**Kick-off: high-torque servo with controller board**

A regional purchasing body for technical colleges is tendering for position servos to drive the joints of teaching robots. We plan for 3,000 a year. Each is a complete unit: motor, gearing and its own controller board.

**Work**
- At 24 V, lift 18 kg on a 100 mm arm (180 kg·cm) for short periods, at 60°/s or faster.
- Give 5.9 N·m (60 kg·cm) continuously.
- Reach 120°/s without load, over 300° of travel.
- Run from 12 V too, where slower motion is accepted. Draw no more than 5 A.
- Hold the arm within 1°, free play included, and know its angle at power-up without a homing move.
- Survive being stalled by students.

**Fit**
- The colleges' frames have a flat plate with four M4 screws on 35 × 25 mm, centred on the output axis and reaching 6 mm into the servo.
- Their arms take an 8 mm D-shaft, 7 mm across a flat 15 mm long, ending 24 mm beyond the plate's face.
- Everything except the supply and command leads stays within 110 × 75 mm in plan and 125 mm along the output axis, shaft included.
- Mass is at most 600 g, because one joint often carries the next.

**Use**
- Dry, clean indoor laboratories.
- The command is a servo pulse on a three-wire lead with 2.54 mm sockets.
- The controller is part of the lesson: it must be visible, and its settings must be changeable without a computer.
- The tender requires college workshops to exchange the motor, the controller and worn gears with ordinary hand tools.

Processes and suppliers are open.

# The design

The lift sets the machine. 18 kg at 100 mm is 177 N × 0.1 m = 17.7 N·m, and at 60°/s that is 18.5 W at the arm. The same 177 N also pulls sideways on a shaft that stands out from its bearings. The arm can point anywhere, so I add the two loads at their worst.

**Where the motor goes**

A motor in line with the output, behind planetary stages, is the obvious compact layout. Counted from the shaft tip, it needs 24 mm of shaft, 27 mm of output bearings, about 24 mm for four stages and 62 mm of motor. That is 137 mm against 125, and it buries the shaft end where I want the angle sensor. A worm would hold the arm without power, but a self-locking one is at best about 45% efficient. At the same ratio the lift would then take 4.2 A instead of 2.9 A, twice the heat in the winding.

So I choose a flat spur gearbox, 16 mm thick. The motor stands on one end and the board on posts over the other, both facing away from the frame. The output leaves toward the frame. The board is 56 mm square and ends 34 mm from the output axis. The motor's flux sleeve has a radius of 19.1 mm, so a motor 54 mm from the output leaves 0.9 mm between them.

The motor is a bought 555-class brushed unit for 24 V: 7,300 rpm free, 3.2 Ω, 0.0299 N·m per ampere. With 90% for each of four meshes, a ratio of 324 gives 0.0299 × 324 × 0.656, about 6.35 N·m per ampere. Holding the mean current to 3.1 A, less 0.13 A for idling, gives 18.9 N·m. The drive's 97% duty gives 7,080 rpm, or 131°/s at the output. A ratio of 400 would give only 106°/s, and 250 would give only 14.6 N·m at the same current.

Three stages would need about 6.9:1 each. On a ten-tooth pinion of module 1 the last wheel would then be 70 mm across, which leaves too little in 75 mm for walls and leads. Four stages it is: 12:54, 12:54, 11:44 and 10:40, at modules 0.5, 0.5, 0.8 and 1.0. The train steps down from ceiling to floor in three levels, and the last pinion climbs back up to the output gear. Module 0.6 in the second stage would be stronger, but its wheel would reach 16.6 mm and the last pinion 6.35 mm on axes 22 mm apart, so they would collide. At 0.5 they clear by 1.8 mm. The first two stages can then share one wheel design.

**What the lift does to the teeth**

Back from 18.9 N·m, the clusters carry 5.3, 1.46 and 0.36 N·m, and the motor 0.089. The last mesh carries 18.9 / 0.020 / 0.9 = 1,050 N. Over 6.5 mm of face at module 1, with a form factor of about 2.1, that is 340 MPa of bending. For the flanks I use 428·√(F/(b·d)·(u+1)/u), steel on steel with the load shared. It gives about 1,920 MPa in the last stage and 1,570 in the third. Those gears and all three cluster pinions are 16MnCr5, case-hardened. The first two stages come to about 670 and 1,220 MPa. Their wheels and the motor pinion are drawn in 42CrMo4 at 30 HRC, good for about 1,230 MPa for a short time. That spares them hardening and its distortion, but the second wheel has almost no margin at peak, on an assumed sharing of the load, and must change to case-hardened 16MnCr5 before release. At 5.9 N·m it sees 680 MPa against 770 for endurance.

All gears are hobbed. Pinions are shifted +0.35 and wheels −0.35, which keeps most of the undercut off the small pinions. Each cluster's wheel is pressed on a knurled spigot of its pinion, and the output gear on a knurled seat of the shaft. The hardened wheels have their bores ground through the case so that the knurl can bite.

The clusters turn on hardened pins held at both ends. The last pinion pushes its 4 mm pin with 1,050 / cos 20° = 1,120 N, and in one direction of turning the third wheel's 350 N nearly adds to it. As point loads on the 11.2 mm span they give about 455 MPa, which a hardened pin takes.

**A shaft that carries the arm**

The bushes' centres are 19.2 mm apart, and the arm pulls 20.9 mm outside the lower one. With mesh and arm added, the upper bush sees about 880 N and the lower 800 N. A ball bearing of 8 × 16 mm has a static rating of about 600 N. A flanged sintered bronze bush, 8 mm long, sees 880 / (8 × 8) = 14 MPa at under 0.01 m/s, and its flange takes the thrust as well.

The shaft is 42CrMo4. Its weakest section in torsion is the D: on the inscribed 7 mm circle, 16 × 18.9 / (π × 7³) gives 280 MPa of shear. That is some 490 MPa equivalent, against a yield near 750.

**Two castings**

Each case half has posts or feet, bosses and ribs on its outside and a gear room inside. Milled from the solid, most of the block would become swarf. At 3,000 a year I die-cast both in A380, with 2 mm walls, 3° of draft and 0.5 mm of stock where faces are machined. Bush seats, pin holes, thrust pads and the joint are machined, because they set centres and end float. Two dowels 58 mm apart locate the halves, one in a hole and one in a slot. Six M3 × 16 screws close them. Four feet carry the M4 threads and stand 0.4 mm proud of the lower bush, so the servo sits flat on the frame.

**Reading the arm, not the motor**

An encoder on the motor would forget the arm's angle at power-off and would never see gear play. I put a hollow potentiometer with 333° of electrical travel on the board, over the output axis. A brass stub in the shaft's tail turns it. In the sensor's 4 mm D-bore, 0.01 mm of play would cost 0.01 / 1.3 rad = 0.44°, so the stub is 0.01 mm tight across the flat. The posts are 9.4 mm high because the shaft's tail ends 8.8 mm above the case.

The board carries a four-MOSFET bridge under a small heat sink, with jumpers and trimmers in the open for the settings. It cuts current pulses at 5 A. After 15 s of stall it folds back from 3.1 to 1.5 A, from 31 W to 7 W in the winding. The motor leads go down the can under two ties, pass the board's edge and enter a screw terminal. No cable crosses the moving joint.

Electronic limits alone would let the arm run on if sensor or controller failed. So a lug cast under the ceiling stands in a groove in the output gear, 3 mm deep, and a block left in the groove meets it at 155° either way, between the 300° of travel and the sensor's 333°. The groove leaves 2.8 mm of rim under the teeth. A failed controller could stall the motor at its full 7.5 A, some 47 N·m at the output. The lug then carries 3,800 N, which bends its root to about 120 MPa and shears it with some 90, together about 200 MPa against a yield near 160. The block also meets it on only 5.4 × 2.5 mm, and there the same force presses with 280 MPa, so the steel will dent the casting. Lug and block must grow, or a steel stop must replace the lug. A pad above the lug ties the ceiling to the bush's boss. The gear is pressed on with its block clocked to the shaft's flat.

**Putting it together, and taking it apart**

Bushes, pins and dowels are pressed in first. The three clusters drop on their pins, third, second, first, and then the output shaft goes in, with the block in its gear toward the motor. The motor, with its pinion pressed on to a gauge, is screwed to its case half from inside. That half is lowered while the rotor is turned until the pinion meshes. The board follows, over the stub, with shaft and sensor at mid-travel, and the motor leads are tied and connected last.

For repair, four screws and the terminals free the board, and six more screws open the case. The output shaft and the clusters then lift out, and two screws release the motor. Wheels and pinions are replaced as pressed pairs, and a new motor comes with its pinion and leads. A worn output bush needs a press.

**Against the brief**

- Lift of 17.7 N·m: to be tested. I calculate 18.9 N·m at the current limit, but the 7% to spare rests on the 90% assumed for each mesh. At 2.9 A, (23.3 − 9.3) V / 0.03 / 324 gives about 80°/s.
- 5.9 N·m continuous: it takes 1.1 A and leaves 4 W in the winding. Temperature to be tested.
- 120°/s: to be tested. I calculate 131 before the gears' own drag. Travel of 300°: met, within the stops' 310° and the sensor's 333°.
- 12 V: met, 64°/s light. The full load would rise at only about 14°/s, and only while the winding is cool.
- 5 A and stall: limited by the controller, to be tested.
- Within 1°: to be tested. I estimate 0.5° of free play, which the sensor sees but cannot remove. The sensor's linearity comes on top; it isn't specified yet, but the 2% usual for such potentiometers would be 6.7°, so each board must be calibrated over the whole travel. Angle at power-up: met within the sensor's 333°.
- Frame and arm interfaces: met. Four M4 threads on 35 × 25 mm are 6 mm deep, and the 8 mm shaft, 7 mm across its 15 mm flat, ends 24 mm beyond the feet.
- Size: met without the brake, open with it. 97.6 mm over the lower cable tie, 64.5 mm over the leads, which pass 4 mm outside the case, and 110 mm high, against 110 × 75 × 125 mm.
- Mass: met without the brake, open with it. About 520 g against 600; the motor is 234 g of it.
- Command lead: fits the header, pulse response to be tested. Visible controller and settings: met, by an open board with four jumpers and two trimmers.
- Hand-tool exchange: met for motor, board and gears, with the output gear exchanged together with its shaft.

Two weak spots can hurt someone and hold up release. There is no brake, so an unpowered arm can sink. A power-off brake must hold it, and whether one fits in the 15 mm of height and 80 g still free has to be worked out.

The end stops are also untried. They must catch the arm if sensor or controller fails, and they and the gears must be tested against that blow and against the full stall that can follow it. As drawn, the lug yields in that stall, and the last stage's flanks reach 1,920 × √(47 / 18.9), about 3,030 MPa, more than case-hardened teeth bear. Besides a stronger stop, the motor needs a current cut-off that works without the controller.

Board and motor are open to dust and splashes, which the brief's dry, clean laboratories allow. The supply must be fused and switched outside the servo. Whether the colleges' supplies have both is open, and I must ask the purchasing body.

design.py (build123d, millimetres) builds the pieces and their assembly, and ends with product, the parts list, where each made piece names the folder of its shop programs. Its other words: bodies: what moves as one, the first standing still; joins: how the copies of a body hold; joints: a tree, each at 0 in the pose drawn; couples: gears, screws, belts and cables; cables: drawn only; order: each copy with the way it comes from, and how far; show: about six seconds of the product at work; stands: false if it is held, hung or bolted down; mounted: what a wall, door or bench holds; beside: lies by the product; in_place: wound, tied or threaded where it sits; yearly: how many are made in a year; spec: the ratings, loads, sizes and flows of such a product; drives: what moves each axis; tools: tool points with their payload. Part 1 of 2:

FILE: design.py
"""Open-frame position servo, 180 kg cm: a can motor and a controller board on a flat four-stage spur gearbox."""
import math

from build123d import *


def polar(radius, angle, centre=(0, 0)):
    return centre[0] + radius * math.cos(math.radians(angle)), centre[1] + radius * math.sin(math.radians(angle))


def bearing(a, b):
    """The direction from point a to point b, in degrees."""
    return math.degrees(math.atan2(b[1] - a[1], b[0] - a[0]))


def apex(a, to_a, b, to_b):
    """The point at these distances from a and b, on the left of the line from a to b."""
    base = math.dist(a, b)
    return polar(to_a, bearing(a, b) + math.degrees(math.acos((to_a**2 + base**2 - to_b**2) / (2 * to_a * base))), a)


# Gear train, 324:1. A stage is (module, pinion teeth, wheel teeth)
STAGE_1, STAGE_2, STAGE_3, STAGE_4 = (0.5, 12, 54), (0.5, 12, 54), (0.8, 11, 44), (1.0, 10, 40)
PRESSURE_ANGLE = 20
SHIFT = 0.35  # plus on pinions, minus on wheels
BACKLASH = 0.025  # off each gear's tooth; teeth and bearings together leave 0.5 degrees at the output, which the sensor sees
CENTRES_1, CENTRES_2, CENTRES_3, CENTRES_4 = (m * (z1 + z2) / 2 for m, z1, z2 in (STAGE_1, STAGE_2, STAGE_3, STAGE_4))
OUTPUT_AT, MOTOR_AT = (0, 0), (0, -54)
FIRST_AT = polar(CENTRES_1, 120, MOTOR_AT)
THIRD_AT = polar(CENTRES_4, -70)
SECOND_AT = apex(THIRD_AT, CENTRES_3, FIRST_AT, CENTRES_2)
FINE_WHEEL_W, THIRD_WHEEL_W, OUTPUT_GEAR_W = 3, 3.5, 6.5
MOTOR_PINION_W, SMALL_PINION_W, THIRD_PINION_W = 3, 4.5, 7
MOTOR_PINION_BORE = 3.16  # on the knurled motor shaft
PINION_GAUGE = 6.5  # the press stops on the motor's mounting face with the pinion's end so far out, 1 mm clear of the second wheel
FINE_SEAT_D, THIRD_SEAT_D, OUTPUT_SEAT_D = 5, 8, 10
THIRD_SEAT_L = 4  # stands out of its wheel as a hub, and so keeps the teeth off the output bush's flange
SEAT_PRESS = 0.02  # over the bore; the seats' straight knurls rise 0.1 more and bite into it, and are drawn plain
SMALL_PIN_D, SMALL_PIN_L, LARGE_PIN_D, LARGE_PIN_L = 3, 20, 4, 22
PIN_PLAY = 0.04  # in the pinions' bores
BORE_CLOSURE = 0.04  # the most that pressing a wheel on takes from the bore, which is ground so much wider under it
PIN_PRESS, PIN_SLIP, DOWEL_SLIP = 0.03, 0.06, 0.02  # pins and dowels are pressed into the output-side case; only the dowels locate the other half
PRESS_DEPTH = {SMALL_PIN_D: 6, LARGE_PIN_D: 6.5}  # to the flat bottom that stops each pin
END_FLOAT = 0.1  # at each end of each axis, between machined faces
HUB_D = 4.6  # makes the first two pinions up to the length between the thrust pads
LEAD_IN = 0.3

# Gearbox
CASE_W, CASE_L, CASE_END_Y = 60.5, 95.5, 23.5
BOW_R, CORNER_R, EDGE_R = 63, 3.5, 0.8
UPPER_H, LOWER_H = 7.5, 8.5
WALL, DRAFT = 2, 3
ROOT_R, ROOM_CORNER_R, LUG_R = 0.8, 1.4, 3
STOCK = 0.5  # on the castings' machined faces
SCREW_X, END_SCREW_Y, BOW_SCREW_Y, NEAR_SCREW_Y = 26, 19.3, -61.8, -7
FAR_SCREW_Y = -11.5
CORNER_SCREWS = [(side * SCREW_X, y) for side in (1, -1) for y in (END_SCREW_Y, BOW_SCREW_Y)]
SIDE_SCREWS = [(SCREW_X, NEAR_SCREW_Y), (-SCREW_X, FAR_SCREW_Y)]
CASE_SCREWS = CORNER_SCREWS + SIDE_SCREWS
DOWELS = [(-SCREW_X, 7), (-SCREW_X, -51)]  # the first goes into a round hole, the second into a slot
DOWEL_D, DOWEL_L, DOWEL_DEPTH, DOWEL_SLOT = 3, 10, 5.7, 0.6
PRY_D, PRY_IN, PRY_H = 10, 1.3, 1  # a notch for a screwdriver beside each dowel
PRY_NOTCHES = [(PRY_IN - (CASE_W + PRY_D) / 2, y) for _, y in DOWELS]
M2, M3, M4, M2_CLEAR, M3_CLEAR, M3_SINK_D = 2, 3, 4, 2.2, 3.4, 7.7
M3_TAP_DRILL, M4_TAP_DRILL = 2.5, 3.3
M2_PAN_HEAD, M3_PAN_HEAD, SHORT_SCREW_L = (4, 1.6), (5.6, 2.4), 6  # ISO 7045
M3_FLAT_HEAD_D, M3_KEY = 6.72, 2  # ISO 10642, sunk 0.5 so that it engages 3 mm of the motor
RIB_X, RIB_W, RIB_H, RIB_RAMP, RIB_BLEND = 16.5, 1.8, 1.3, 4, 0.5
MOTOR_PAD_D, MOTOR_PAD_H = 32, 1.5
POST_X, POST_Y, POST_H, POST_FOOT_D, POST_FOOT_H = 17.5, 12.5, 9.4, 14, 1
POST_D, POST_THREAD = 6.5, 6
POSTS = [(sx * POST_X, sy * POST_Y) for sx, sy in ((1, 1), (-1, 1), (-1, -1), (1, -1))]
MOUNT_D, MOUNT_H, MOUNT_THREAD, MOUNT_HOLE = 8, 6, 6, 7.1  # four M4 feet under the posts
POST_CORE, MOUNT_CORE = (3.5, 2.2), (2.5, 4.5)  # across and deep: core pins in the posts' roots and in the feet
THRUST_H = 0.4  # faced pads round the pins, and the bushes' flanges, stand so far into the gear room
PIN_BOSS_D, PIN_BOSS_H = 7.5, 5.6
LARGE_BOSS_H, LARGE_SEAT_DEPTH = 5.2, 5.7  # a blind seat shuts the large pin in; the motor covers the small ones
BUSH_D, BUSH_L, BUSH_FLANGE_D, BUSH_FLANGE_T = 12, 8, 16, 2  # ISO 2795 flanged bush
BUSH_BOSS_D, BUSH_STEP_D, BUSH_STEP_H = 16, 19.5, 1.5  # the boss steps out round the flange's recess
BUSH_PRESS, FLANGE_ROOM = 0.03, 0.4  # the bush is pressed in on a mandrel, which leaves its bore at 8 H7
BUSH_BOSS_H = BUSH_L - WALL - THRUST_H
GEAR_PINS = [(FIRST_AT, SMALL_PIN_D), (SECOND_AT, SMALL_PIN_D), (THIRD_AT, LARGE_PIN_D)]
FLOOR_PADS = [(at, 2 * d) for at, d in GEAR_PINS]
CEILING_PADS = [(at, HUB_D if at == SECOND_AT else d) for at, d in FLOOR_PADS]  # the first wheel's teeth pass beside the second pad

# End stops: a lug on the ceiling stands in a groove of the output gear, and a block left in the groove meets it at 155 degrees either way
STOP_AT, STOP_LUG, STOP_BLOCK = 90, 34, 15  # degrees: the lug's place, and the widths of lug and block
STOP_IN_R, STOP_OUT_R, STOP_LUG_H = 9.6, 15, 3
STOP_ROOM, STOP_GROOVE = 0.6, 3  # the groove's room on either side of the lug, and its depth
STOP_PAD = (12, 3)  # across and high: ties the ceiling over the lug to the bush's boss

# Output shaft: 8 mm D-shaft
SHAFT_D, SHAFT_OUT, FLAT_L, FLAT_ACROSS, COLLAR_D, SHAFT_CHAMFER = 8, 30, 15, 7, 12, 0.5
BUSH_PLAY = 0.03  # off the shaft: e7
JOURNAL_D = SHAFT_D - BUSH_PLAY
RELIEF_W, RELIEF_DEPTH = 1, 0.15  # a round groove at each shoulder
LUG_D, LUG_X, LUG_H, LUG_PLAY = 7.2, -2.5, 2.8, 0.03  # a lug on the tail, milled with the flat, clocks the sensor's stub within a degree

# Sensor stub, for the sensor's 4 mm D-bore with its flat at 3.5
STUB_D, STUB_ACROSS = 4, 3.5
STUB_PLAY = 0.02  # off the round side, which leaves the sensor's rotor room to give
STUB_GRIP = 0.01  # tight across the flat: the rotor follows without play, and still slips with the shaft's end float
SENSOR_FLAT_X = STUB_ACROSS - STUB_D / 2
STUB_FLAT_X = SENSOR_FLAT_X + STUB_PLAY / 2 + STUB_GRIP
STUB_SEAT_L, STUB_KNURL_L, STUB_NOSE_D, STUB_COLLAR_D = 4, 2.5, 3.9, 7  # the collar's flat meets the lug before the knurl bites
STUB_PILOT_D = 4.9  # centres the board

# Heights above the shaft's tip
SEAM_Z = SHAFT_OUT + LOWER_H
TOP_Z = SEAM_Z + UPPER_H
FLOOR_Z, CEILING_Z = SHAFT_OUT + WALL + THRUST_H, TOP_Z - WALL - THRUST_H
GEARS_LOW_Z, GEARS_HIGH_Z = FLOOR_Z + END_FLOAT, CEILING_Z - END_FLOAT
HUB_L = GEARS_HIGH_Z - GEARS_LOW_Z - SMALL_PINION_W - FINE_WHEEL_W
COLLAR_TOP_Z = GEARS_HIGH_Z - OUTPUT_GEAR_W
SEAT_END_Z = GEARS_HIGH_Z - END_FLOAT
RELIEFS = [(JOURNAL_D, GEARS_LOW_Z - RELIEF_W / 2), (OUTPUT_SEAT_D, COLLAR_TOP_Z + RELIEF_W / 2), (JOURNAL_D, SEAT_END_Z + RELIEF_W / 2)]
JOURNAL_END_Z = CEILING_Z + BUSH_L
TAIL_Z = JOURNAL_END_Z + 0.4
SHAFT_L = TAIL_Z + LUG_H
MOTOR_Z = TOP_Z + MOTOR_PAD_H
BOARD_Z = TOP_Z + POST_H
BOARD_T = 1.6
PARTS_Z = BOARD_Z + BOARD_T

# Motor, 555 class, measured from its front face: 13 mm pilot, 3.175 mm shaft, two M3 at 25 mm
CAN_D, CAN_L, CAN_T, CAN_FRONT_T = 35.8, 57, 0.9, 1.2
PILOT_D, PILOT_L, PILOT_PLAY, MOTOR_SCREW_X = 13, 3, 0.04, 12.5
MOTOR_SHAFT_D, MOTOR_SHAFT_OUT, MOTOR_SHAFT_END = 3.175, 6.5, 62.3
MOTOR_BUSH_D, MOTOR_BUSH_L, FRONT_BUSH_Z = 8, 4, -2.2
MOTOR_SCREWS = [(MOTOR_AT[0] + side * MOTOR_SCREW_X, MOTOR_AT[1]) for side in (1, -1)]
FLUX_T, FLUX_FROM, FLUX_L, FLUX_SLIT, FLUX_SLIT_ANGLE = 1.2, 3, 36.5, 6, -2
CAP_Z, CAP_T, CROWN_H, CROWN_R, CROWN_Y = 56.2, 0.9, 1, 13.5, 10.5
CAP_BOSS_Z, CAP_BOSS_FOOT_R, CAP_BOSS_R, CAP_BOSS_EDGE_R, CAP_EYE_R = 59.8, 7.6, 6, 1.8, 2.9
VENT_IN_R, VENT_OUT_R, VENT_FROM, VENT_Y, CAP_HOLE_X, CAP_HOLE_D = 8.8, 11, 19, 8.3, 10.2, 2.5
STUD_X, STUD_Y, STUD_D, STUD_H = 7.35, 12.65, 3.2, 0.6
TAB_Y, TAB_W, TAB_T, TAB_TOP, TAB_BLOCK_W, TAB_LIP = 13.6, 3.6, 0.5, 59.6, 6.2, (5, 1.9, 0.7)
REAR_BUSH_Z = CAP_BOSS_Z - CAP_T - MOTOR_BUSH_L
STAKE_W, KEY_NOTCH_ANGLE, CARRIER_T = 2.8, 105, 1.2
MAGNET_FROM, MAGNET_L, MAGNET_IN_R, MAGNET_ARC = 7, 33, 12, 140
CORE_FROM, CORE_L, CORE_R, CORE_HUB_R, SHOE_T, TOOTH_W, POLES = 9, 29, 11.5, 3.6, 1.3, 2.6, 5
COIL_FROM, COIL_TO, COIL_W, COIL_END = 4.4, 9.4, 1.7, 4
COMMUTATOR_D, COMMUTATOR_FROM, COMMUTATOR_L, BRUSH_Z, BRUSH_W, BRUSH_L = 8, 44, 9, 49.5, 4, 5
CAN_R, CAN_IN_R = CAN_D / 2, CAN_D / 2 - CAN_T

# Motor leads and their ties
LEAD_D, LEAD_BEND_R, LEAD_X, LEAD_Y, LEAD_CREST = 2, 6.3, -20.3, 2.8, 60.3
SLEEVE_CURVE = [(0.8, 12.6, 59), (0, 5.6, 59), (-8, LEAD_Y + 1.6, LEAD_CREST - 0.3), (LEAD_X + LEAD_BEND_R + 0.5, LEAD_Y + 0.3, LEAD_CREST)]  # its middle line's poles
SLEEVE_H, SLEEVE_WIDTHS = 3.4, (5.4, 5.4, 4.8, 3.8, 3.5, 3.5, 3.5, 3.5, 3.5)
BLACK_LANE_X, RED_LANE_X = -31, -33.2  # where they climb past the board's edge
TIE_W, TIE_T, TIE_HEAD, TIE_LOW, TIE_HIGH = 2.5, 1, (4.5, 3.2), 3.5, 42.3
TIE_ROOM = 0.3

# Board, in plan about the output axis
BOARD_W, BOARD_L, BOARD_END_Y, BOARD_CORNER_R = 56, 56, 22, 10
BOARD_HOLE_D, SENSOR_HOLE_D = M3_CLEAR, 5  # the stub's pilot centres the board, and the screws clock it
SCREW_LAND_D = 7.4  # the tinned ring round each screw
TERMINAL_X, TERMINAL_Y, TERMINAL_PITCH, TERMINAL_HOLE_D = 23.8, -26.2, 5, 1.3
TERMINAL_H, TERMINAL_BACK, TERMINAL_TOP, TERMINAL_FRONT, TERMINAL_MOUTH = 10, -3, 2.1, 3.7, (4, 5.2)
CAGE, WIRE_Z = (4, 3.4, 5.6), 3  # the clamp inside each way of a terminal, and the middle of its mouth
DOVETAIL_X, DOVETAIL = -2.2, (0.9, 0.5, 7)  # a rib on one side and a groove on the other, by which terminals are ganged
CAGE_BARB, CAGE_BARB_Z = (0.8, 2, 1), 2  # holds the clamp in the housing
HEADER_X, HEADER_Y, HEADER_PITCH, HEADER_BASE_H, HEADER_PIN, HEADER_PIN_H, HEADER_HOLE_D = 6.3, 15.8, 2.54, 2.5, 0.64, 8.5, 1
HEADER_COLUMNS, HEADER_ROWS = [(k - 1.5) * HEADER_PITCH for k in range(4)], [-HEADER_PITCH / 2, HEADER_PITCH / 2]
HEADER_PINS = [(side * HEADER_X + x, HEADER_Y + y) for side in (-1, 1) for x in HEADER_COLUMNS for y in HEADER_ROWS]
JUMPER, JUMPER_GRIP = (5, 2.45, 6.5), 0.04  # its contacts are this much closer than a pin is thick
TRIMMERS, TRIMMER, TRIMMER_ROTOR_D, TRIMMER_HOLE_D = [(-21.7, 4), (-21.7, -4)], (6.8, 6.6, 4.9), 3, 0.8
TRIMMER_LEGS = [(0, -2.54), (-2.54, 0), (0, 2.54)]
SENSOR_W, SENSOR_H, SENSOR_BACK, SENSOR_FRONT, SENSOR_ROTOR_D = 11, 2.1, -5.5, 7, 4.8
SENSOR_LEGS, SENSOR_ANCHOR = [(8, -2.5), (8, 0), (8, 2.5)], (0.9, 2.4, 1.1)
SENSOR_FLOAT, SENSOR_NOTCH_D = 0.1, 0.9  # the rotor's side play, and its index mark
SENSOR_DIMPLES = [((4.6, 0), 1.6), ((5.7, -4.2), 0.9)]
STUB_PILOT_L, STUB_L = PARTS_Z - 0.3 - TAIL_Z, PARTS_Z + SENSOR_H + 0.2 - TAIL_Z
SINK_AT, SINK_L, SINK_W, SINK_H, SINK_BASE, SINK_FINS = (-8.3, -25), 24, 16, 12.7, 2.4, 4
FIN_ROOT, FIN_TIP = 1.5, 1
SINK_SCREWS_X = (-6.7, 9.3)  # from the sink's middle
SINK_SCREWS = [(SINK_AT[0] + x, SINK_AT[1]) for x in SINK_SCREWS_X]
FET, PAD, SINK_GAP, SINK_SPACER_D = (5, 6, 1), (11, 15, 1.25), 2, 4  # under the heat sink
FET_AT = (-7, -25)
FETS = [(FET_AT[0] + x, FET_AT[1] + y) for x in (-2.9, 2.9) for y in (-4, 4)]
LEG_L = 3  # of the parts that are soldered through the board

SIGNAL_WIRE_D, SIGNAL_TWIST, SIGNAL_PLUG, SIGNAL_FAN = 1.2, 26, (14, 7.6, 2.5), 14
SIGNAL_AT, SIGNAL_TURN = (-87, -8), 30
SIGNAL_CORNERS = [(0, -2, 1.3), (0, 25, 1.4), (-3, 40, 1.4), (-15, 40, 1.4), (-29, -7, 1.4), (-41, -3, 1.4), (-18, 45, 1.4), (0, 45, 2.5), (6, 32, 3.9), (7, 14, 3.9)]
SIGNAL_BEND_R = 6

FROM_BELOW = (Align.CENTER, Align.CENTER, Align.MIN)
FROM_ABOVE = (Align.CENTER, Align.CENTER, Align.MAX)
SLOPE = math.tan(math.radians(DRAFT))


# ---------------------------------------------------------------- shared features

def turned(*points):
    """A solid of revolution about Z through (radius, z) points."""
    with BuildPart() as solid:
        with BuildSketch(Plane.XZ):
            Polygon(*points, align=None)
        revolve(axis=Axis.Z)
    return solid.part


def ring(outside, bore, length):
    with BuildPart() as solid:
        with BuildSketch():
            Circle(outside / 2)
            Circle(bore / 2, mode=Mode.SUBTRACT)
        extrude(amount=length)
    return solid.part


def bore(d, start, end, lead_start=LEAD_IN, lead_end=0.0):
    """The room of a hole along Z, with a lead-in at either mouth."""
    way, r = math.copysign(1, end - start), d / 2
    first = [(r + lead_start, start), (r, start + way * lead_start)] if lead_start else [(r, start)]
    last = [(r, end - way * lead_end), (r + lead_end, end)] if lead_end else [(r, end)]
    return turned((0, start), *first, *last, (0, end))


def cone(d, start, end):
    """A cast boss or core pin along Z, d across at its end and drafted from there to its start."""
    return turned((0, start), (d / 2 + abs(end - start) * SLOPE, start), (d / 2, end), (0, end))


def sector(inner, outer, start, end):
    with BuildSketch() as sketch:
        with BuildLine():
            for r in (inner, outer):
                ThreePointArc(polar(r, start), polar(r, (start + end) / 2), polar(r, end))
            for angle in (start, end):
                Line(polar(inner, angle), polar(outer, angle))
        make_face()
    return sketch.sketch


# ---------------------------------------------------------------- gearbox halves, z = 0 at the joint

def case_outline(inset=0.0):
    half, end, tip = CASE_W / 2 - inset, CASE_END_Y - inset, CASE_END_Y - CASE_L + inset
    radius = BOW_R - inset
    shoulder = tip + radius - math.sqrt(radius**2 - half**2)
    with BuildSketch() as sketch:
        with BuildLine():
            Polyline((half, shoulder), (half, end), (-half, end), (-half, shoulder))
            ThreePointArc((-half, shoulder), (0, tip), (half, shoulder))
        make_face()
        fillet(sketch.vertices(), CORNER_R - inset)
    return sketch.sketch


def room_outline():
    """The gear room at the joint, between the lugs of screws and dowels."""
    reach = 4 * LUG_R
    with BuildSketch() as sketch:
        add(case_outline(WALL))
        for x, y in CORNER_SCREWS:
            with Locations((x + math.copysign(reach / 2 - LUG_R, x), y + math.copysign(reach / 2 - LUG_R, y))):
                RectangleRounded(reach, reach, LUG_R, mode=Mode.SUBTRACT)
        with Locations(*SIDE_SCREWS, *DOWELS):
            Circle(LUG_R, mode=Mode.SUBTRACT)
        corners = [v for v in sketch.vertices() if abs(v.X) > CASE_W / 2 - WALL - 0.01 or not BOW_SCREW_Y - 1 < v.Y < END_SCREW_Y + 1]
        fillet(corners, ROOM_CORNER_R)
    return sketch.sketch


def tray(outline, height, radius):
    """A drafted block that stands on the casting's joint face, with its far edge rounded."""
    with BuildPart() as block:
        extrude(outline.moved(Pos(0, 0, -STOCK)), amount=height + STOCK, dir=(0, 0, 1))
        draft(block.faces().sort_by(Axis.Z)[1:-1], Plane.XY, DRAFT)
        fillet(block.edges().group_by(Axis.Z)[-1], radius)
    return block.part


def rib(a, b, face):
    """A rib on the outer face from point a to point b, blended into the face."""
    way, root = (Vector(b) - Vector(a)).normalized(), RIB_W / 2
    side, top = root - RIB_BLEND * 4 * SLOPE, root - RIB_H * 4 * SLOPE
    with BuildPart() as solid:
        with BuildSketch(Plane((*a, face), x_dir=(-way.Y, way.X, 0), z_dir=way)):
            with BuildLine():
                Polyline((-side, RIB_BLEND), (-top, RIB_H), (top, RIB_H), (side, RIB_BLEND))
                RadiusArc((side, RIB_BLEND), (root + RIB_BLEND, 0), -ROOT_R)
                Line((root + RIB_BLEND, 0), (-root - RIB_BLEND, 0))
                RadiusArc((-root - RIB_BLEND, 0), (-side, RIB_BLEND), -ROOT_R)
            make_face()
        extrude(amount=math.dist(a, b), dir=way)
    return solid.part


def bush_boss(face):
    with BuildPart() as boss:
        add(cone(BUSH_STEP_D, face, face + BUSH_STEP_H))
        add(cone(BUSH_BOSS_D, face + BUSH_STEP_H, face + BUSH_BOSS_H))
    return boss.part


def gear_room(height, pads):
    """What the core forms in a half of this height: the room, less the thrust pads, and the bush's cored recess and seat."""
    floor = height - WALL
    with BuildPart() as room:
        add(tray(room_outline(), floor, ROOT_R))
        for at, d in pads:
            with Locations(at):
                add(turned((0, floor), (d / 2 + THRUST_H, floor), (d / 2 - STOCK, floor - THRUST_H - STOCK), (0, floor - THRUST_H - STOCK)), mode=Mode.SUBTRACT)
        add(cone(BUSH_FLANGE_D - 2 * STOCK, floor - 1, floor - THRUST_H + BUSH_FLANGE_T - STOCK))
        add(cone(BUSH_D - 3 * STOCK, floor - 1, height + BUSH_BOSS_H))
    return room.part


def stop_lug(ceiling):
    """The fixed end stop, drafted from the ceiling down to its tip."""
    tip, flare = ceiling - STOP_LUG_H, STOP_LUG_H * SLOPE
    with BuildPart() as lug:
        add(turned((STOP_IN_R, tip), (STOP_OUT_R, tip), (STOP_OUT_R + flare, ceiling), (STOP_IN_R - flare, ceiling)))
        for side in (1, -1):
            end = STOP_AT + side * STOP_LUG / 2
            split(bisect_by=Plane((*polar(STOP_OUT_R, end), tip), z_dir=(*polar(1, end + side * 90), -SLOPE)), keep=Keep.BOTTOM)
    return lug.part


def motor_side_outside():
    """The motor-side casting as its cavity forms it."""
    pad_top = UPPER_H + MOTOR_PAD_H + STOCK
    rib_end = CASE_END_Y - CASE_L + BOW_R - math.sqrt(BOW_R**2 - RIB_X**2) + 2 * EDGE_R
    with BuildPart() as solid:
        add(tray(case_outline(), UPPER_H, EDGE_R))
        with Locations(MOTOR_AT):
            add(cone(MOTOR_PAD_D, UPPER_H, pad_top))
        with Locations(FIRST_AT):
            add(cone(PIN_BOSS_D, UPPER_H, pad_top))
        with Locations(THIRD_AT):
            add(cone(PIN_BOSS_D, UPPER_H, UPPER_H + LARGE_BOSS_H))
        add(bush_boss(UPPER_H))
        fillet([e for e in solid.edges() if abs(e.center().Z - UPPER_H) < 0.01 and e.geom_type == GeomType.CIRCLE and CORNER_R < e.radius < BOW_R / 2], ROOT_R / 2)
        with Locations(polar((STOP_IN_R + STOP_OUT_R) / 2, STOP_AT)):
            add(cone(STOP_PAD[0], UPPER_H, UPPER_H + STOP_PAD[1]))
        root, foot, top = POST_D / 2 + POST_H * SLOPE, UPPER_H + POST_FOOT_H, UPPER_H + POST_H + STOCK
        with Locations(*POSTS):
            add(turned((0, UPPER_H), (POST_FOOT_D / 2, UPPER_H), (root + ROOT_R, foot), (root, foot + ROOT_R), (POST_D / 2, top), (0, top)))
        for x in (RIB_X, -RIB_X):
            with BuildPart():
                add(rib((x, rib_end), (x, POST_Y), UPPER_H))
                split(bisect_by=Plane((x, rib_end + 0.1, UPPER_H), z_dir=(0, -RIB_H, RIB_RAMP)), keep=Keep.BOTTOM)
        for post in POSTS:
            add(rib(OUTPUT_AT, post, UPPER_H))
    return solid.part


def motor_side_inside():
    """What the core forms in the motor-side casting."""
    with BuildPart() as room:
        add(gear_room(UPPER_H, CEILING_PADS))
        add(stop_lug(UPPER_H - WALL), mode=Mode.SUBTRACT)
        with Locations(MOTOR_AT):
            add(cone(PILOT_D - 3 * STOCK, UPPER_H - WALL - 1, UPPER_H + MOTOR_PAD_H + STOCK))
        with Locations(*POSTS):
            add(cone(POST_CORE[0], UPPER_H - WALL, UPPER_H - WALL + POST_CORE[1]))
    return room.part


def output_side_outside():
    """The output-side casting as its cavity forms it, outer face down"""
    with BuildPart() as solid:
        add(tray(case_outline(), LOWER_H, EDGE_R))
        add(bush_boss(LOWER_H))
        with Locations(*POSTS):
            add(cone(MOUNT_D, LOWER_H, LOWER_H + MOUNT_H + STOCK))
        with Locations(*[at for at, _ in GEAR_PINS]):
            add(cone(PIN_BOSS_D, LOWER_H, LOWER_H + PIN_BOSS_H))
        fillet([e for e in solid.edges() if abs(e.center().Z - LOWER_H) < 0.01 and e.geom_type == GeomType.CIRCLE and CORNER_R < e.radius < BOW_R / 2], ROOT_R)
        between_pins = [(OUTPUT_AT, THIRD_AT), (THIRD_AT, SECOND_AT), (SECOND_AT, FIRST_AT), (FIRST_AT, POSTS[2]), (THIRD_AT, POSTS[3])]
        for a, b in [(OUTPUT_AT, post) for post in POSTS] + between_pins:
            add(rib(a, b, LOWER_H))
        with Locations(*POSTS):
            add(cone(MOUNT_CORE[0], LOWER_H + MOUNT_H + STOCK, LOWER_H + MOUNT_H - MOUNT_CORE[1]), mode=Mode.SUBTRACT)
        mirror(about=Plane.XY, mode=Mode.REPLACE)
    return solid.part


def output_side_inside():
    """What the core forms in the output-side casting."""
    with BuildPart() as room:
        add(gear_room(LOWER_H, FLOOR_PADS))
        with Locations(*CASE_SCREWS):
            add(turned((0, -STOCK), (M3_CLEAR / 2 - 0.1, -STOCK), (M3_CLEAR / 2 - 0.45, LOWER_H), (0, LOWER_H)))
        mirror(about=Plane.XY, mode=Mode.REPLACE)
    return room.part


def bush_seat(face, way):
    """The reamed seat of an output bush with the recess for its flange, from the flange's thrust face outward."""
    recess, shoulder = (BUSH_FLANGE_D + FLANGE_ROOM) / 2, face + way * BUSH_FLANGE_T
    r, end = BUSH_D / 2, face + way * BUSH_L
    return turned((0, face), (recess, face), (recess, shoulder), (r + LEAD_IN, shoulder), (r, shoulder + way * LEAD_IN * math.sqrt(3)), (r, end), (0, end))


def make_motor_side_case():
    ceiling, pad, post = CEILING_Z - SEAM_Z, MOTOR_Z - SEAM_Z, BOARD_Z - SEAM_Z
    with BuildPart() as case:
        add(motor_side_outside())
        add(motor_side_inside(), mode=Mode.SUBTRACT)
        split(bisect_by=Plane.XY, keep=Keep.TOP)
        split(bisect_by=Plane.XY.offset(post), keep=Keep.BOTTOM)
        with Locations((*MOTOR_AT, pad)):
            Cylinder(MOTOR_PAD_D / 2 + PIN_BOSS_D, 2 * STOCK, align=FROM_BELOW, mode=Mode.SUBTRACT)
        for at, d in CEILING_PADS:
            with Locations((*at, ceiling)):
                Cylinder(d / 2 + STOCK, 2 * STOCK, align=FROM_ABOVE, mode=Mode.SUBTRACT)
        add(bush_seat(ceiling, 1), mode=Mode.SUBTRACT)
        with Locations(MOTOR_AT):
            add(bore(PILOT_D, UPPER_H - WALL, pad, 0, LEAD_IN), mode=Mode.SUBTRACT)
        with Locations(*MOTOR_SCREWS):
            add(bore(M3_CLEAR, UPPER_H - WALL, pad, (M3_SINK_D - M3_CLEAR) / 2), mode=Mode.SUBTRACT)
        for at, d in GEAR_PINS:
            with Locations(at):
                add(bore(d + PIN_SLIP, ceiling, ceiling + LARGE_SEAT_DEPTH if d == LARGE_PIN_D else post), mode=Mode.SUBTRACT)
        with Locations(DOWELS[0]):
            add(bore(DOWEL_D + DOWEL_SLIP, 0, DOWEL_DEPTH), mode=Mode.SUBTRACT)
        with BuildSketch(), Locations(DOWELS[1]):
            SlotCenterToCenter(DOWEL_SLOT, DOWEL_D + DOWEL_SLIP, rotation=bearing(*DOWELS))
        extrude(amount=DOWEL_DEPTH, mode=Mode.SUBTRACT)
        chamfer(case.edges(Select.LAST).group_by(Axis.Z)[0], LEAD_IN)
        with Locations(*PRY_NOTCHES):
            Cylinder(PRY_D / 2, PRY_H, align=FROM_BELOW, mode=Mode.SUBTRACT)
        with Locations(*CASE_SCREWS):
            add(bore(M3, 0, UPPER_H, LEAD_IN, LEAD_IN), mode=Mode.SUBTRACT)
        with Locations(*POSTS):
            add(bore(M3, post, post - POST_THREAD), mode=Mode.SUBTRACT)
            add(bore(M3_TAP_DRILL, post, post - POST_THREAD - 1, 0), mode=Mode.SUBTRACT)
    return case.part


def make_output_side_case():
    floor, foot = FLOOR_Z - SEAM_Z, -LOWER_H - MOUNT_H
    with BuildPart() as case:
        add(output_side_outside())
        add(output_side_inside(), mode=Mode.SUBTRACT)
        split(bisect_by=Plane.XY, keep=Keep.BOTTOM)
        split(bisect_by=Plane.XY.offset(foot), keep=Keep.TOP)
        for at, d in FLOOR_PADS:
            with Locations((*at, floor)):
                Cylinder(d / 2 + STOCK, 2 * STOCK, align=FROM_BELOW, mode=Mode.SUBTRACT)
        add(bush_seat(floor, -1), mode=Mode.SUBTRACT)
        for at, d in GEAR_PINS:
            with Locations(at):
                add(bore(d - PIN_PRESS, floor, floor - PRESS_DEPTH[d]), mode=Mode.SUBTRACT)
        with Locations(*DOWELS):
            add(bore(DOWEL_D - PIN_PRESS, 0, -DOWEL_L / 2), mode=Mode.SUBTRACT)
        with Locations(*CASE_SCREWS):
            add(bore(M3_CLEAR, 0, -LOWER_H, 0), mode=Mode.SUBTRACT)
        with Locations(*POSTS):
            add(bore(M4, foot, foot + MOUNT_THREAD), mode=Mode.SUBTRACT)
            add(bore(M4_TAP_DRILL, foot, foot + MOUNT_HOLE, 0), mode=Mode.SUBTRACT)
    return case.part


# ---------------------------------------------------------------- gear train

def pinion_of(stage):
    return stage[0], stage[1], SHIFT


def wheel_of(stage):
    return stage[0], stage[2], -SHIFT


def tip_diameter(module, teeth, shift):
    return module * (teeth + 2 + 2 * shift)


def toothed(module, teeth, shift):
    """An involute outline with round roots and a tooth on +X."""
    alpha, pitch = math.radians(PRESSURE_ANGLE), 360 / teeth
    base, tip = module * teeth / 2 * math.cos(alpha), tip_diameter(module, teeth, shift) / 2
    root = tip - 2.25 * module
    foot = root + 0.22 * module
    start = max(base, foot)

    def half_angle(r):
        roll = math.acos(min(base / r, 1))
        return math.degrees((math.pi / 2 + 2 * shift * math.tan(alpha) - BACKLASH / module) / teeth + math.tan(alpha) - alpha - math.tan(roll) + roll)

    radii = [start + (tip - start) * (k / 5) ** 1.5 for k in range(6)]
    edges = []
    for middle in (k * pitch for k in range(teeth)):
        for side in (-1, 1):
            edges.append(Edge.make_spline([Vector(polar(r, middle + side * half_angle(r))) for r in radii]))
            if foot < start:
                edges.append(Edge.make_line(polar(foot, middle + side * half_angle(start)), polar(start, middle + side * half_angle(start))))
        edges.append(Edge.make_three_point_arc(polar(tip, middle - half_angle(tip)), polar(tip, middle), polar(tip, middle + half_angle(tip))))
        edges.append(Edge.make_three_point_arc(polar(foot, middle + half_angle(start)), polar(root, middle + pitch / 2), polar(foot, middle + pitch - half_angle(start))))
    return Face(Wire(edges))


def wheel(gear, width, seat):
    with BuildPart() as part:
        extrude(toothed(*gear), amount=width, dir=(0, 0, 1))
        add(bore(seat, 0, width, LEAD_IN, LEAD_IN), mode=Mode.SUBTRACT)
    return part.part


def pinion(gear, width, seat, seat_length, pin, hub_below=0.0, hub_above=0.0):
    """Teeth from z = 0, then the knurled spigot that carries the cluster's wheel, and a hub at one end or the other."""
    r, end = (seat + SEAT_PRESS) / 2, width + seat_length
    lead = r - HUB_D / 2 if hub_above else LEAD_IN
    with BuildPart() as part:
        extrude(toothed(*gear), amount=width, dir=(0, 0, 1))
        add(turned((0, width), (r, width), (r, end - LEAD_IN), (r - lead, end), (0, end)))
        if hub_below:
            Cylinder(HUB_D / 2, hub_below, align=FROM_ABOVE)
        if hub_above:
            with Locations((0, 0, end)):
                Cylinder(HUB_D / 2, hub_above, align=FROM_BELOW)
        add(bore(pin + PIN_PLAY, -hub_below, width), mode=Mode.SUBTRACT)
        add(bore(pin + PIN_PLAY + BORE_CLOSURE, end + hub_above, width), mode=Mode.SUBTRACT)
    return part.part


def make_motor_pinion():
    """The teeth have a lead-in at the end that slides into mesh as the case is closed."""
    tip = tip_diameter(*pinion_of(STAGE_1)) / 2
    with BuildPart() as part:
        add(wheel(pinion_of(STAGE_1), MOTOR_PINION_W, MOTOR_PINION_BORE))
        add(turned((tip - LEAD_IN, 0), (tip + LEAD_IN, 0), (tip + LEAD_IN, 2 * LEAD_IN)), mode=Mode.SUBTRACT)
    return part.part


def make_fine_wheel():
    """The wheel of the first and of the second stage."""
    return wheel(wheel_of(STAGE_1), FINE_WHEEL_W, FINE_SEAT_D)


def make_first_pinion():
    return pinion(pinion_of(STAGE_2), SMALL_PINION_W, FINE_SEAT_D, FINE_WHEEL_W, SMALL_PIN_D, hub_below=HUB_L)


def make_second_pinion():
    return pinion(pinion_of(STAGE_3), SMALL_PINION_W, FINE_SEAT_D, FINE_WHEEL_W, SMALL_PIN_D, hub_above=HUB_L)


def make_third_wheel():
    return wheel(wheel_of(STAGE_3), THIRD_WHEEL_W, THIRD_SEAT_D)


def make_third_pinion():
    return pinion(pinion_of(STAGE_4), THIRD_PINION_W, THIRD_SEAT_D, THIRD_SEAT_L, LARGE_PIN_D)


def make_output_gear():
    """The block left in the groove is the moving end stop, clocked to the shaft's flat when the gear is pressed on."""
    block = STOP_AT + 180 - meshing(OUTPUT_AT, THIRD_AT, STAGE_4)  # opposite the lug at mid-travel
    with BuildPart() as gear:
        add(wheel(wheel_of(STAGE_4), OUTPUT_GEAR_W, OUTPUT_SEAT_D))
        with BuildSketch(Plane.XY.offset(OUTPUT_GEAR_W)):
            add(sector(STOP_IN_R - STOP_ROOM, STOP_OUT_R + STOP_ROOM, block + STOP_BLOCK / 2, block + 360 - STOP_BLOCK / 2))
        extrude(amount=STOP_GROOVE, both=True, mode=Mode.SUBTRACT)
    return gear.part


def make_output_shaft():
    """The gear is pressed on the knurled seat, down to the collar. Collar and gear take the thrust, on the bushes' flanges."""
    r, seat, collar, lug = JOURNAL_D / 2, (OUTPUT_SEAT_D + SEAT_PRESS) / 2, COLLAR_D / 2, LUG_D / 2
    with BuildPart() as shaft:
        with BuildSketch(Plane.XZ):
            Polygon((0, 0), (r - SHAFT_CHAMFER, 0), (r, SHAFT_CHAMFER), (r, GEARS_LOW_Z), (collar, GEARS_LOW_Z), (collar, COLLAR_TOP_Z), (seat, COLLAR_TOP_Z),
                    (seat, SEAT_END_Z - LEAD_IN), (seat - LEAD_IN, SEAT_END_Z), (r, SEAT_END_Z), (r, JOURNAL_END_Z), (lug, TAIL_Z), (lug, SHAFT_L), (0, SHAFT_L), align=None)
            with Locations(*[(d / 2 - RELIEF_DEPTH + COLLAR_D / 2, z) for d, z in RELIEFS]):
                SlotOverall(COLLAR_D, RELIEF_W, mode=Mode.SUBTRACT)
        revolve(axis=Axis.Z)
        with Locations((FLAT_ACROSS - SHAFT_D / 2, 0, 0)):
            Box(SHAFT_D, SHAFT_D, FLAT_L, align=(Align.MIN, Align.CENTER, Align.MIN), mode=Mode.SUBTRACT)
        with BuildSketch(Plane.XZ):  # the step that leaves the lug, and its lead-in
            Polygon((LUG_X, TAIL_Z), (SHAFT_D, TAIL_Z), (SHAFT_D, SHAFT_L), (LUG_X - LEAD_IN, SHAFT_L), (LUG_X, SHAFT_L - LEAD_IN), align=None)
        extrude(amount=SHAFT_D, both=True, mode=Mode.SUBTRACT)
        add(bore(STUB_D, TAIL_Z, TAIL_Z - STUB_SEAT_L - 1), mode=Mode.SUBTRACT)
    return shaft.part


def make_sensor_stub():
    """Knurled, and pressed into the shaft's tail up to its collar, whose flat lies against the lug; the D-shaped end is a light push fit in the sensor."""
    nose, seat, collar, pilot, stem = STUB_NOSE_D / 2, (STUB_D + SEAT_PRESS) / 2, STUB_COLLAR_D / 2, STUB_PILOT_D / 2, (STUB_D - STUB_PLAY) / 2
    with BuildPart() as stub:
        add(turned((0, -STUB_SEAT_L), (nose - LEAD_IN, -STUB_SEAT_L), (nose, LEAD_IN - STUB_SEAT_L), (nose, -STUB_KNURL_L - LEAD_IN), (seat, -STUB_KNURL_L), (seat, 0),
                   (collar, 0), (collar, LUG_H), (pilot, LUG_H), (pilot, STUB_PILOT_L - pilot + stem),
                   (stem, STUB_PILOT_L), (stem, STUB_L - LEAD_IN), (stem - LEAD_IN, STUB_L), (0, STUB_L)))
        with BuildSketch(Plane.XZ):  # the sensor's flat and its lead-in
            Polygon((STUB_FLAT_X, STUB_PILOT_L), (STUB_D, STUB_PILOT_L), (STUB_D, STUB_L), (STUB_FLAT_X - LEAD_IN, STUB_L), (STUB_FLAT_X, STUB_L - LEAD_IN), align=None)
        extrude(amount=STUB_D, both=True, mode=Mode.SUBTRACT)
        with Locations((LUG_X + LUG_PLAY, 0, 0)):
            Box(STUB_D, STUB_COLLAR_D, LUG_H, align=(Align.MAX, Align.CENTER, Align.MIN), mode=Mode.SUBTRACT)
    return stub.part


def make_output_bush():
    """Flanged, with the flange's thrust face on z = 0, and its bore as fitted."""
    r, flange = (BUSH_D + BUSH_PRESS) / 2, BUSH_FLANGE_D / 2
    with BuildPart() as bush:
        add(turned((0, 0), (flange, 0), (flange, BUSH_FLANGE_T), (r, BUSH_FLANGE_T), (r, BUSH_L - LEAD_IN), (r - LEAD_IN, BUSH_L), (0, BUSH_L)))
        add(bore(SHAFT_D, 0, BUSH_L, SHAFT_CHAMFER, LEAD_IN), mode=Mode.SUBTRACT)
    return bush.part


def pin(d, length):
    return turned((0, 0), (d / 2 - LEAD_IN, 0), (d / 2, LEAD_IN), (d / 2, length - LEAD_IN), (d / 2 - LEAD_IN, length), (0, length))


def make_small_gear_pin():
    return pin(SMALL_PIN_D, SMALL_PIN_L)


def make_large_gear_pin():
    return pin(LARGE_PIN_D, LARGE_PIN_L)


def make_dowel():
    return pin(DOWEL_D, DOWEL_L)


# ---------------------------------------------------------------- screws

def cross(width, slot, depth):
    """A cross recess that sinks from z = 0."""
    with BuildPart() as recess:
        with BuildSketch():
            Rectangle(width, slot)
            Rectangle(slot, width)
        extrude(amount=-depth)
        Cone(slot / 2, width / 2, depth, align=FROM_ABOVE, mode=Mode.INTERSECT)
    return recess.part


def pan_screw(d, length, head_d, head_h):
    with BuildPart() as screw:
        with BuildSketch(Plane.XZ):
            with BuildLine():
                Polyline((0.25 * head_d, head_h), (0, head_h), (0, -length), (0.38 * d, -length), (d / 2, 0.12 * d - length), (d / 2, 0), (head_d / 2, 0), (head_d / 2, 0.45 * head_h))
                RadiusArc((head_d / 2, 0.45 * head_h), (0.25 * head_d, head_h), -0.35 * head_d)
            make_face()
        revolve(axis=Axis.Z)
        with Locations((0, 0, head_h)):
            add(cross(0.6 * head_d, 0.25 * d, 0.65 * head_h), mode=Mode.SUBTRACT)
    return screw.part


def make_case_screw():
    return pan_screw(M3, UPPER_H + LOWER_H, *M3_PAN_HEAD)


def make_board_screw():
    return pan_screw(M3, SHORT_SCREW_L, *M3_PAN_HEAD)


def make_sink_screw():
    return pan_screw(M2, SHORT_SCREW_L, *M2_PAN_HEAD)


def make_motor_screw():
    head, r = M3_FLAT_HEAD_D / 2, M3 / 2
    with BuildPart() as screw:
        add(turned((0, 0), (head, 0), (r, r - head), (r, LEAD_IN - SHORT_SCREW_L), (r - LEAD_IN, -SHORT_SCREW_L), (0, -SHORT_SCREW_L)))
        with BuildSketch():
            RegularPolygon(M3_KEY / 2, 6, major_radius=False)
        extrude(amount=-0.6 * M3_KEY, mode=Mode.SUBTRACT)
    return screw.part


# ---------------------------------------------------------------- motor, one bought unit, z = 0 at its front face

def make_motor_can():
    pilot, seat = (PILOT_D - PILOT_PLAY) / 2, MOTOR_BUSH_D / 2
    with BuildPart() as can:
        add(turned((CAP_EYE_R, -PILOT_L), (pilot - 0.5, -PILOT_L), (pilot, 0.5 - PILOT_L), (pilot, 0), (CAN_R, 0), (CAN_R, CAN_L), (CAN_IN_R, CAN_L),
                   (CAN_IN_R, CAN_FRONT_T), (seat, CAN_FRONT_T), (seat, FRONT_BUSH_Z), (CAP_EYE_R, FRONT_BUSH_Z)))
        fillet(can.edges().filter_by_position(Axis.Z, 0, 0).sort_by(SortBy.LENGTH)[-1], 1)
        with GridLocations(2 * MOTOR_SCREW_X, 0, 2, 1):  # drawn collars for the M3 threads
            Cylinder(2.2, 3, align=FROM_BELOW)
            Cylinder(M3 / 2, 3, align=FROM_BELOW, mode=Mode.SUBTRACT)
        with Locations((0, 0, CAN_L)):  # the rim is staked over the cap in four places, and has a key notch
            with PolarLocations(CAN_IN_R, 4, 45):
                Box(3 * CAN_T, STAKE_W, CAN_L - CAP_Z, align=FROM_ABOVE, mode=Mode.SUBTRACT)
            with PolarLocations(CAN_IN_R, 1, KEY_NOTCH_ANGLE):
                Box(3 * CAN_T, STAKE_W, CAN_L - CAP_Z, align=FROM_ABOVE, mode=Mode.SUBTRACT)
        with Locations((0, 0, CAP_Z)):
            with PolarLocations(CAN_IN_R - 0.1, 4, 45):
                Box(1.2, STAKE_W - 0.5, 0.5, align=FROM_BELOW)
    return can.part


def make_flux_sleeve():
    with BuildPart() as sleeve:
        add(ring(CAN_D + 2 * FLUX_T, CAN_D, FLUX_L))
        with PolarLocations(CAN_R, 1, FLUX_SLIT_ANGLE):
            Box(4 * FLUX_T, FLUX_SLIT, FLUX_L, align=FROM_BELOW, mode=Mode.SUBTRACT)
    return sleeve.part


def crown_outline(inset=0.0):
    """The foot of the cap's raised middle."""
    with BuildSketch() as sketch:
        Circle(CROWN_R - inset)
        Rectangle(CAN_D, 2 * (CROWN_Y - inset), mode=Mode.INTERSECT)
        fillet(sketch.vertices().filter_by(lambda v: abs(v.Y) > 1), 2 * CROWN_H)
    return sketch.sketch


def tab_blocks():
    with BuildSketch() as sketch:
        with GridLocations(0, 2 * (CAN_IN_R - 1.2), 1, 2):
            Rectangle(TAB_BLOCK_W, TAB_BLOCK_W)
        Circle(CAN_IN_R, mode=Mode.INTERSECT)
    return sketch.sketch


def make_rear_cap():
    crown = CAP_Z + CROWN_H
    with BuildPart() as cap:
        with Locations((0, 0, CAP_Z)):
            Cylinder(CAN_IN_R, CAP_T, align=FROM_ABOVE)
        for z, inset, mode in ((CAP_Z, 0, Mode.ADD), (CAP_Z - CAP_T, CAP_T / 2, Mode.SUBTRACT)):
            with BuildSketch(Plane.XY.offset(z)):
                add(crown_outline(inset))
            extrude(amount=CROWN_H, taper=45, mode=mode)
        with BuildSketch(Plane.XZ) as boss:
            Polygon((0, crown), (CAP_BOSS_FOOT_R, crown), (CAP_BOSS_FOOT_R - 0.2, crown + 0.2), (CAP_BOSS_R + 0.3, crown + 0.4), (CAP_BOSS_R, CAP_BOSS_Z), (0, CAP_BOSS_Z), align=None)
            fillet(boss.vertices().group_by(Axis.Y)[-1].sort_by(Axis.X)[-1], CAP_BOSS_EDGE_R)
        revolve(axis=Axis.Z)
        add(bore(2 * CAP_EYE_R, CAP_BOSS_Z, CAP_Z), mode=Mode.SUBTRACT)
        add(bore(MOTOR_BUSH_D, CAP_Z, CAP_BOSS_Z - CAP_T, 0), mode=Mode.SUBTRACT)
        with BuildSketch(Plane.XY.offset(crown)) as openings:
            for start in (VENT_FROM, 180 + VENT_FROM):
                add(sector(VENT_IN_R, VENT_OUT_R, start, start + 180 - 2 * VENT_FROM))
            Rectangle(CAN_D, 2 * VENT_Y, mode=Mode.INTERSECT)
            fillet(openings.vertices(), 0.25)
            with GridLocations(2 * CAP_HOLE_X, 0, 2, 1):
                Circle(CAP_HOLE_D / 2)
            with GridLocations(2 * STUD_X, 2 * STUD_Y, 2, 2):
                Circle(STUD_D / 3)
            add(tab_blocks())
        extrude(amount=-CROWN_H - CAP_T, mode=Mode.SUBTRACT)
    return cap.part


def make_brush_carrier():
    """A nylon ring under the cap, with four heat-staked studs and the blocks that carry the tabs."""
    top = CAP_Z - CAP_T
    with BuildPart() as carrier:
        with BuildSketch(Plane.XY.offset(top)):
            Circle(CAN_IN_R)
            add(crown_outline(), mode=Mode.SUBTRACT)
        extrude(amount=-CARRIER_T)
        with BuildSketch(Plane.XY.offset(top)):
            add(tab_blocks())
        extrude(amount=CAP_T + 0.3)
        with BuildSketch(Plane.XY.offset(CAP_Z)), GridLocations(0, 2 * TAB_Y, 1, 2):  # a lip round each tab
            RectangleRounded(*TAB_LIP[:2], 0.4)
        extrude(amount=TAB_LIP[2])
        with GridLocations(2 * STUD_X, 2 * STUD_Y, 2, 2):
            add(turned((0, top), (STUD_D / 3, top), (STUD_D / 3, CAP_Z), (STUD_D / 2, CAP_Z), (STUD_D / 2, CAP_Z + STUD_H / 2), (STUD_D / 2 - 0.5, CAP_Z + STUD_H), (0, CAP_Z + STUD_H)))
        with Locations((0, 0, CAP_Z)), GridLocations(0, 2 * TAB_Y, 1, 2):
            Box(TAB_W, TAB_T, 6, mode=Mode.SUBTRACT)
    return carrier.part


def make_motor_tab():
    """The solder tab, and inside the motor the spring arm that presses its brush."""
    low = BRUSH_Z - BRUSH_W / 2
    with BuildPart() as tab:
        with Locations((0, TAB_Y, low)):
            Box(TAB_W, TAB_T, TAB_TOP - low, align=FROM_BELOW)
        with BuildSketch(Plane.XY.offset(low)):
            back = COMMUTATOR_D / 2 + BRUSH_L
            Polygon((TAB_W / 2, TAB_Y - TAB_T / 2), (back, 6), (back, -BRUSH_W / 2), (back + TAB_T, -BRUSH_W / 2), (back + TAB_T, 6.2), (TAB_W / 2, TAB_Y + TAB_T / 2), align=None)
        extrude(amount=BRUSH_W)
    return tab.part


def make_brush():
    with BuildPart() as brush:
        Box(COMMUTATOR_D / 2 + BRUSH_L, BRUSH_W, BRUSH_W, align=(Align.MIN, Align.CENTER, Align.CENTER))
        Cylinder(COMMUTATOR_D / 2, BRUSH_W, mode=Mode.SUBTRACT)
    return brush.part


def make_motor_bush():
    return ring(MOTOR_BUSH_D, MOTOR_SHAFT_D + 0.04, MOTOR_BUSH_L)


def make_magnet():
    with BuildPart() as magnet:
        extrude(sector(MAGNET_IN_R, CAN_IN_R, 90 - MAGNET_ARC / 2, 90 + MAGNET_ARC / 2), amount=MAGNET_L, dir=(0, 0, 1))
    return magnet.part

def make_magnet_spring():
    """A U of strip that wedges the two magnets apart."""
    half = 90 - MAGNET_ARC / 2
    with BuildPart() as spring:
        extrude(sector(CAN_IN_R - 1.5, CAN_IN_R, -half, half), amount=2 * MAGNET_L / 3, dir=(0, 0, 1))
        with BuildSketch(Plane.XY.offset(1)):
            add(sector(CAN_IN_R - 2, CAN_R, 3 - half, half - 3))
        extrude(amount=MAGNET_L, mode=Mode.SUBTRACT)
    return spring.part


def make_motor_shaft():
    """Knurled under the pinion, with a thrust collar at each bush."""
    with BuildPart() as shaft:
        with Locations((0, 0, -MOTOR_SHAFT_OUT)):
            add(pin(MOTOR_SHAFT_D, MOTOR_SHAFT_OUT + MOTOR_SHAFT_END))
        with Locations((0, 0, FRONT_BUSH_Z + MOTOR_BUSH_L + END_FLOAT), (0, 0, REAR_BUSH_Z - END_FLOAT - 1)):
            Cylinder(MOTOR_SHAFT_D - 0.5, 1, align=FROM_BELOW)
    return shaft.part


def make_armature_core():
    with BuildPart() as core:
        with BuildSketch():
            Circle(CORE_HUB_R)
            for k in range(POLES):
                add(sector(CORE_R - SHOE_T, CORE_R, (k - 0.43) * 360 / POLES, (k + 0.43) * 360 / POLES))
            with PolarLocations((CORE_R - SHOE_T / 2) / 2, POLES):
                Rectangle(CORE_R - SHOE_T / 2, TOOTH_W)
            Circle(MOTOR_SHAFT_D / 2, mode=Mode.SUBTRACT)
        extrude(amount=CORE_L)
    return core.part


def make_armature_coil():
    with BuildPart() as coil:
        with BuildSketch(Plane.YZ.offset(COIL_FROM)):
            with Locations((0, CORE_L / 2)):
                RectangleRounded(TOOTH_W + 2 * COIL_W, CORE_L + 2 * COIL_END, COIL_W + 1)
                Rectangle(TOOTH_W, CORE_L, mode=Mode.SUBTRACT)
        extrude(amount=COIL_TO - COIL_FROM)
    return coil.part


def make_commutator():
    with BuildPart() as commutator:
        add(ring(COMMUTATOR_D, MOTOR_SHAFT_D, COMMUTATOR_L))
        with PolarLocations(COMMUTATOR_D / 2, POLES):
            Box(1.4, 0.4, COMMUTATOR_L, align=FROM_BELOW, mode=Mode.SUBTRACT)
    return commutator.part


# ---------------------------------------------------------------- leads, in the motor's coordinates

def sleeve_line():
    return Edge.make_bezier(*SLEEVE_CURVE)


def make_black_lead_sleeve():
    """Heat-shrink tube, wide and flat where it covers the solder joint."""
    line, steps = sleeve_line(), len(SLEEVE_WIDTHS) - 1
    planes = [Plane(line @ (k / steps), x_dir=(line % (k / steps)).cross(Vector(0, 0, 1)), z_dir=line % (k / steps)) for k in range(steps + 1)]
    with BuildPart() as sleeve:
        loft([Face(Wire.make_ellipse(width / 2, SLEEVE_H / 2, plane)) for width, plane in zip(SLEEVE_WIDTHS, planes)])
        loft([Face(Wire.make_circle(LEAD_D / 2 + 0.2, plane)) for plane in planes], mode=Mode.SUBTRACT)
    return sleeve.part


def make_red_lead_sleeve():
    with BuildPart() as sleeve:
        mirror(make_black_lead_sleeve(), about=Plane.XZ)
    return sleeve.part


def tie_outline(radius, grow):
    """The loop round the motor, of this radius there, and both leads."""
    x, y, small, large = LEAD_X, LEAD_Y, LEAD_D / 2 + TIE_ROOM + grow, radius + grow
    leaves = bearing((0, 0), (x, y)) - math.degrees(math.acos((large - small) / math.hypot(x, y)))
    with BuildSketch() as sketch:
        with BuildLine():
            ThreePointArc(polar(large, -leaves), (large, 0), polar(large, leaves))
            for side in (1, -1):
                corner = (x, side * y)
                Line(polar(large, side * leaves), polar(small, side * leaves, corner))
                ThreePointArc(polar(small, side * leaves, corner), polar(small, side * (leaves + 180) / 2, corner), (x - small, side * y))
            Line((x - small, y), (x - small, -y))
        make_face()
    return sketch.sketch, leaves


def cable_tie(radius):
    loop, leaves = tie_outline(radius, TIE_T)
    with BuildPart() as tie:
        with BuildSketch():
            add(loop)
            with PolarLocations(radius + TIE_HEAD[1] / 2, 1, leaves), Locations((0, TIE_HEAD[0] / 2)):  # the head, with the tail cut flush
                RectangleRounded(TIE_HEAD[1], TIE_HEAD[0], 0.5)
            add(tie_outline(radius, 0)[0], mode=Mode.SUBTRACT)
        extrude(amount=TIE_W)
    return tie.part


def make_upper_cable_tie():
    return cable_tie(CAN_R)


def make_lower_cable_tie():
    return cable_tie(CAN_R + FLUX_T)


# ---------------------------------------------------------------- board and its larger parts

def make_board():
    with BuildPart() as board:
        with BuildSketch() as outline:
            with Locations((0, BOARD_END_Y)):
                Rectangle(BOARD_W, BOARD_L, align=(Align.CENTER, Align.MAX))
            fillet(outline.vertices().group_by(Axis.Y)[-1], BOARD_CORNER_R)
            for d, places in ((SENSOR_HOLE_D, [OUTPUT_AT]), (BOARD_HOLE_D, POSTS), (M2_CLEAR, SINK_SCREWS), (HEADER_HOLE_D, HEADER_PINS),
                              (TERMINAL_HOLE_D, [(side * TERMINAL_X, TERMINAL_Y + way * TERMINAL_PITCH / 2) for side in (1, -1) for way in (1, -1)]),
                              (TRIMMER_HOLE_D, [(x + dx, y + dy) for x, y in TRIMMERS for dx, dy in TRIMMER_LEGS])):
                with Locations(*places):
                    Circle(d / 2, mode=Mode.SUBTRACT)
        extrude(amount=BOARD_T)
    return board.part


def sink_section():
    """The extruded outline as (y, z) points: tapered fins on a flat base."""
    pitch, points = (SINK_W - FIN_ROOT) / (SINK_FINS - 1), []
    for k in range(SINK_FINS):
        y = (k - (SINK_FINS - 1) / 2) * pitch
        fin = [(y - FIN_ROOT / 2 - 0.4, SINK_BASE), (y - FIN_ROOT / 2, SINK_BASE + 0.4), (y - FIN_TIP / 2, SINK_H - 0.25), (y - FIN_TIP / 2 + 0.25, SINK_H)]
        points += fin + [(2 * y - u, z) for u, z in reversed(fin)]
    return [(-SINK_W / 2, 0), *points[1:-1], (SINK_W / 2, 0)][::-1]


def make_heat_sink():
    with BuildPart() as sink:
        with BuildSketch(Plane.YZ):
            Polygon(*sink_section(), align=None)
        extrude(amount=SINK_L / 2, both=True)
        with Locations(*[(x, 0) for x in SINK_SCREWS_X]):
            add(bore(M2, 0, SINK_BASE, 0.2), mode=Mode.SUBTRACT)
    return sink.part


def make_mosfet():
    with BuildPart() as package:
        Box(*FET, align=FROM_BELOW)
    return package.part


def make_thermal_pad():
    """Drawn at its free thickness; it is squeezed by a fifth."""
    with BuildPart() as pad:
        Box(*PAD, align=FROM_ABOVE)
    return pad.part


def make_sink_spacer():
    return ring(SINK_SPACER_D, M2_CLEAR, SINK_GAP)
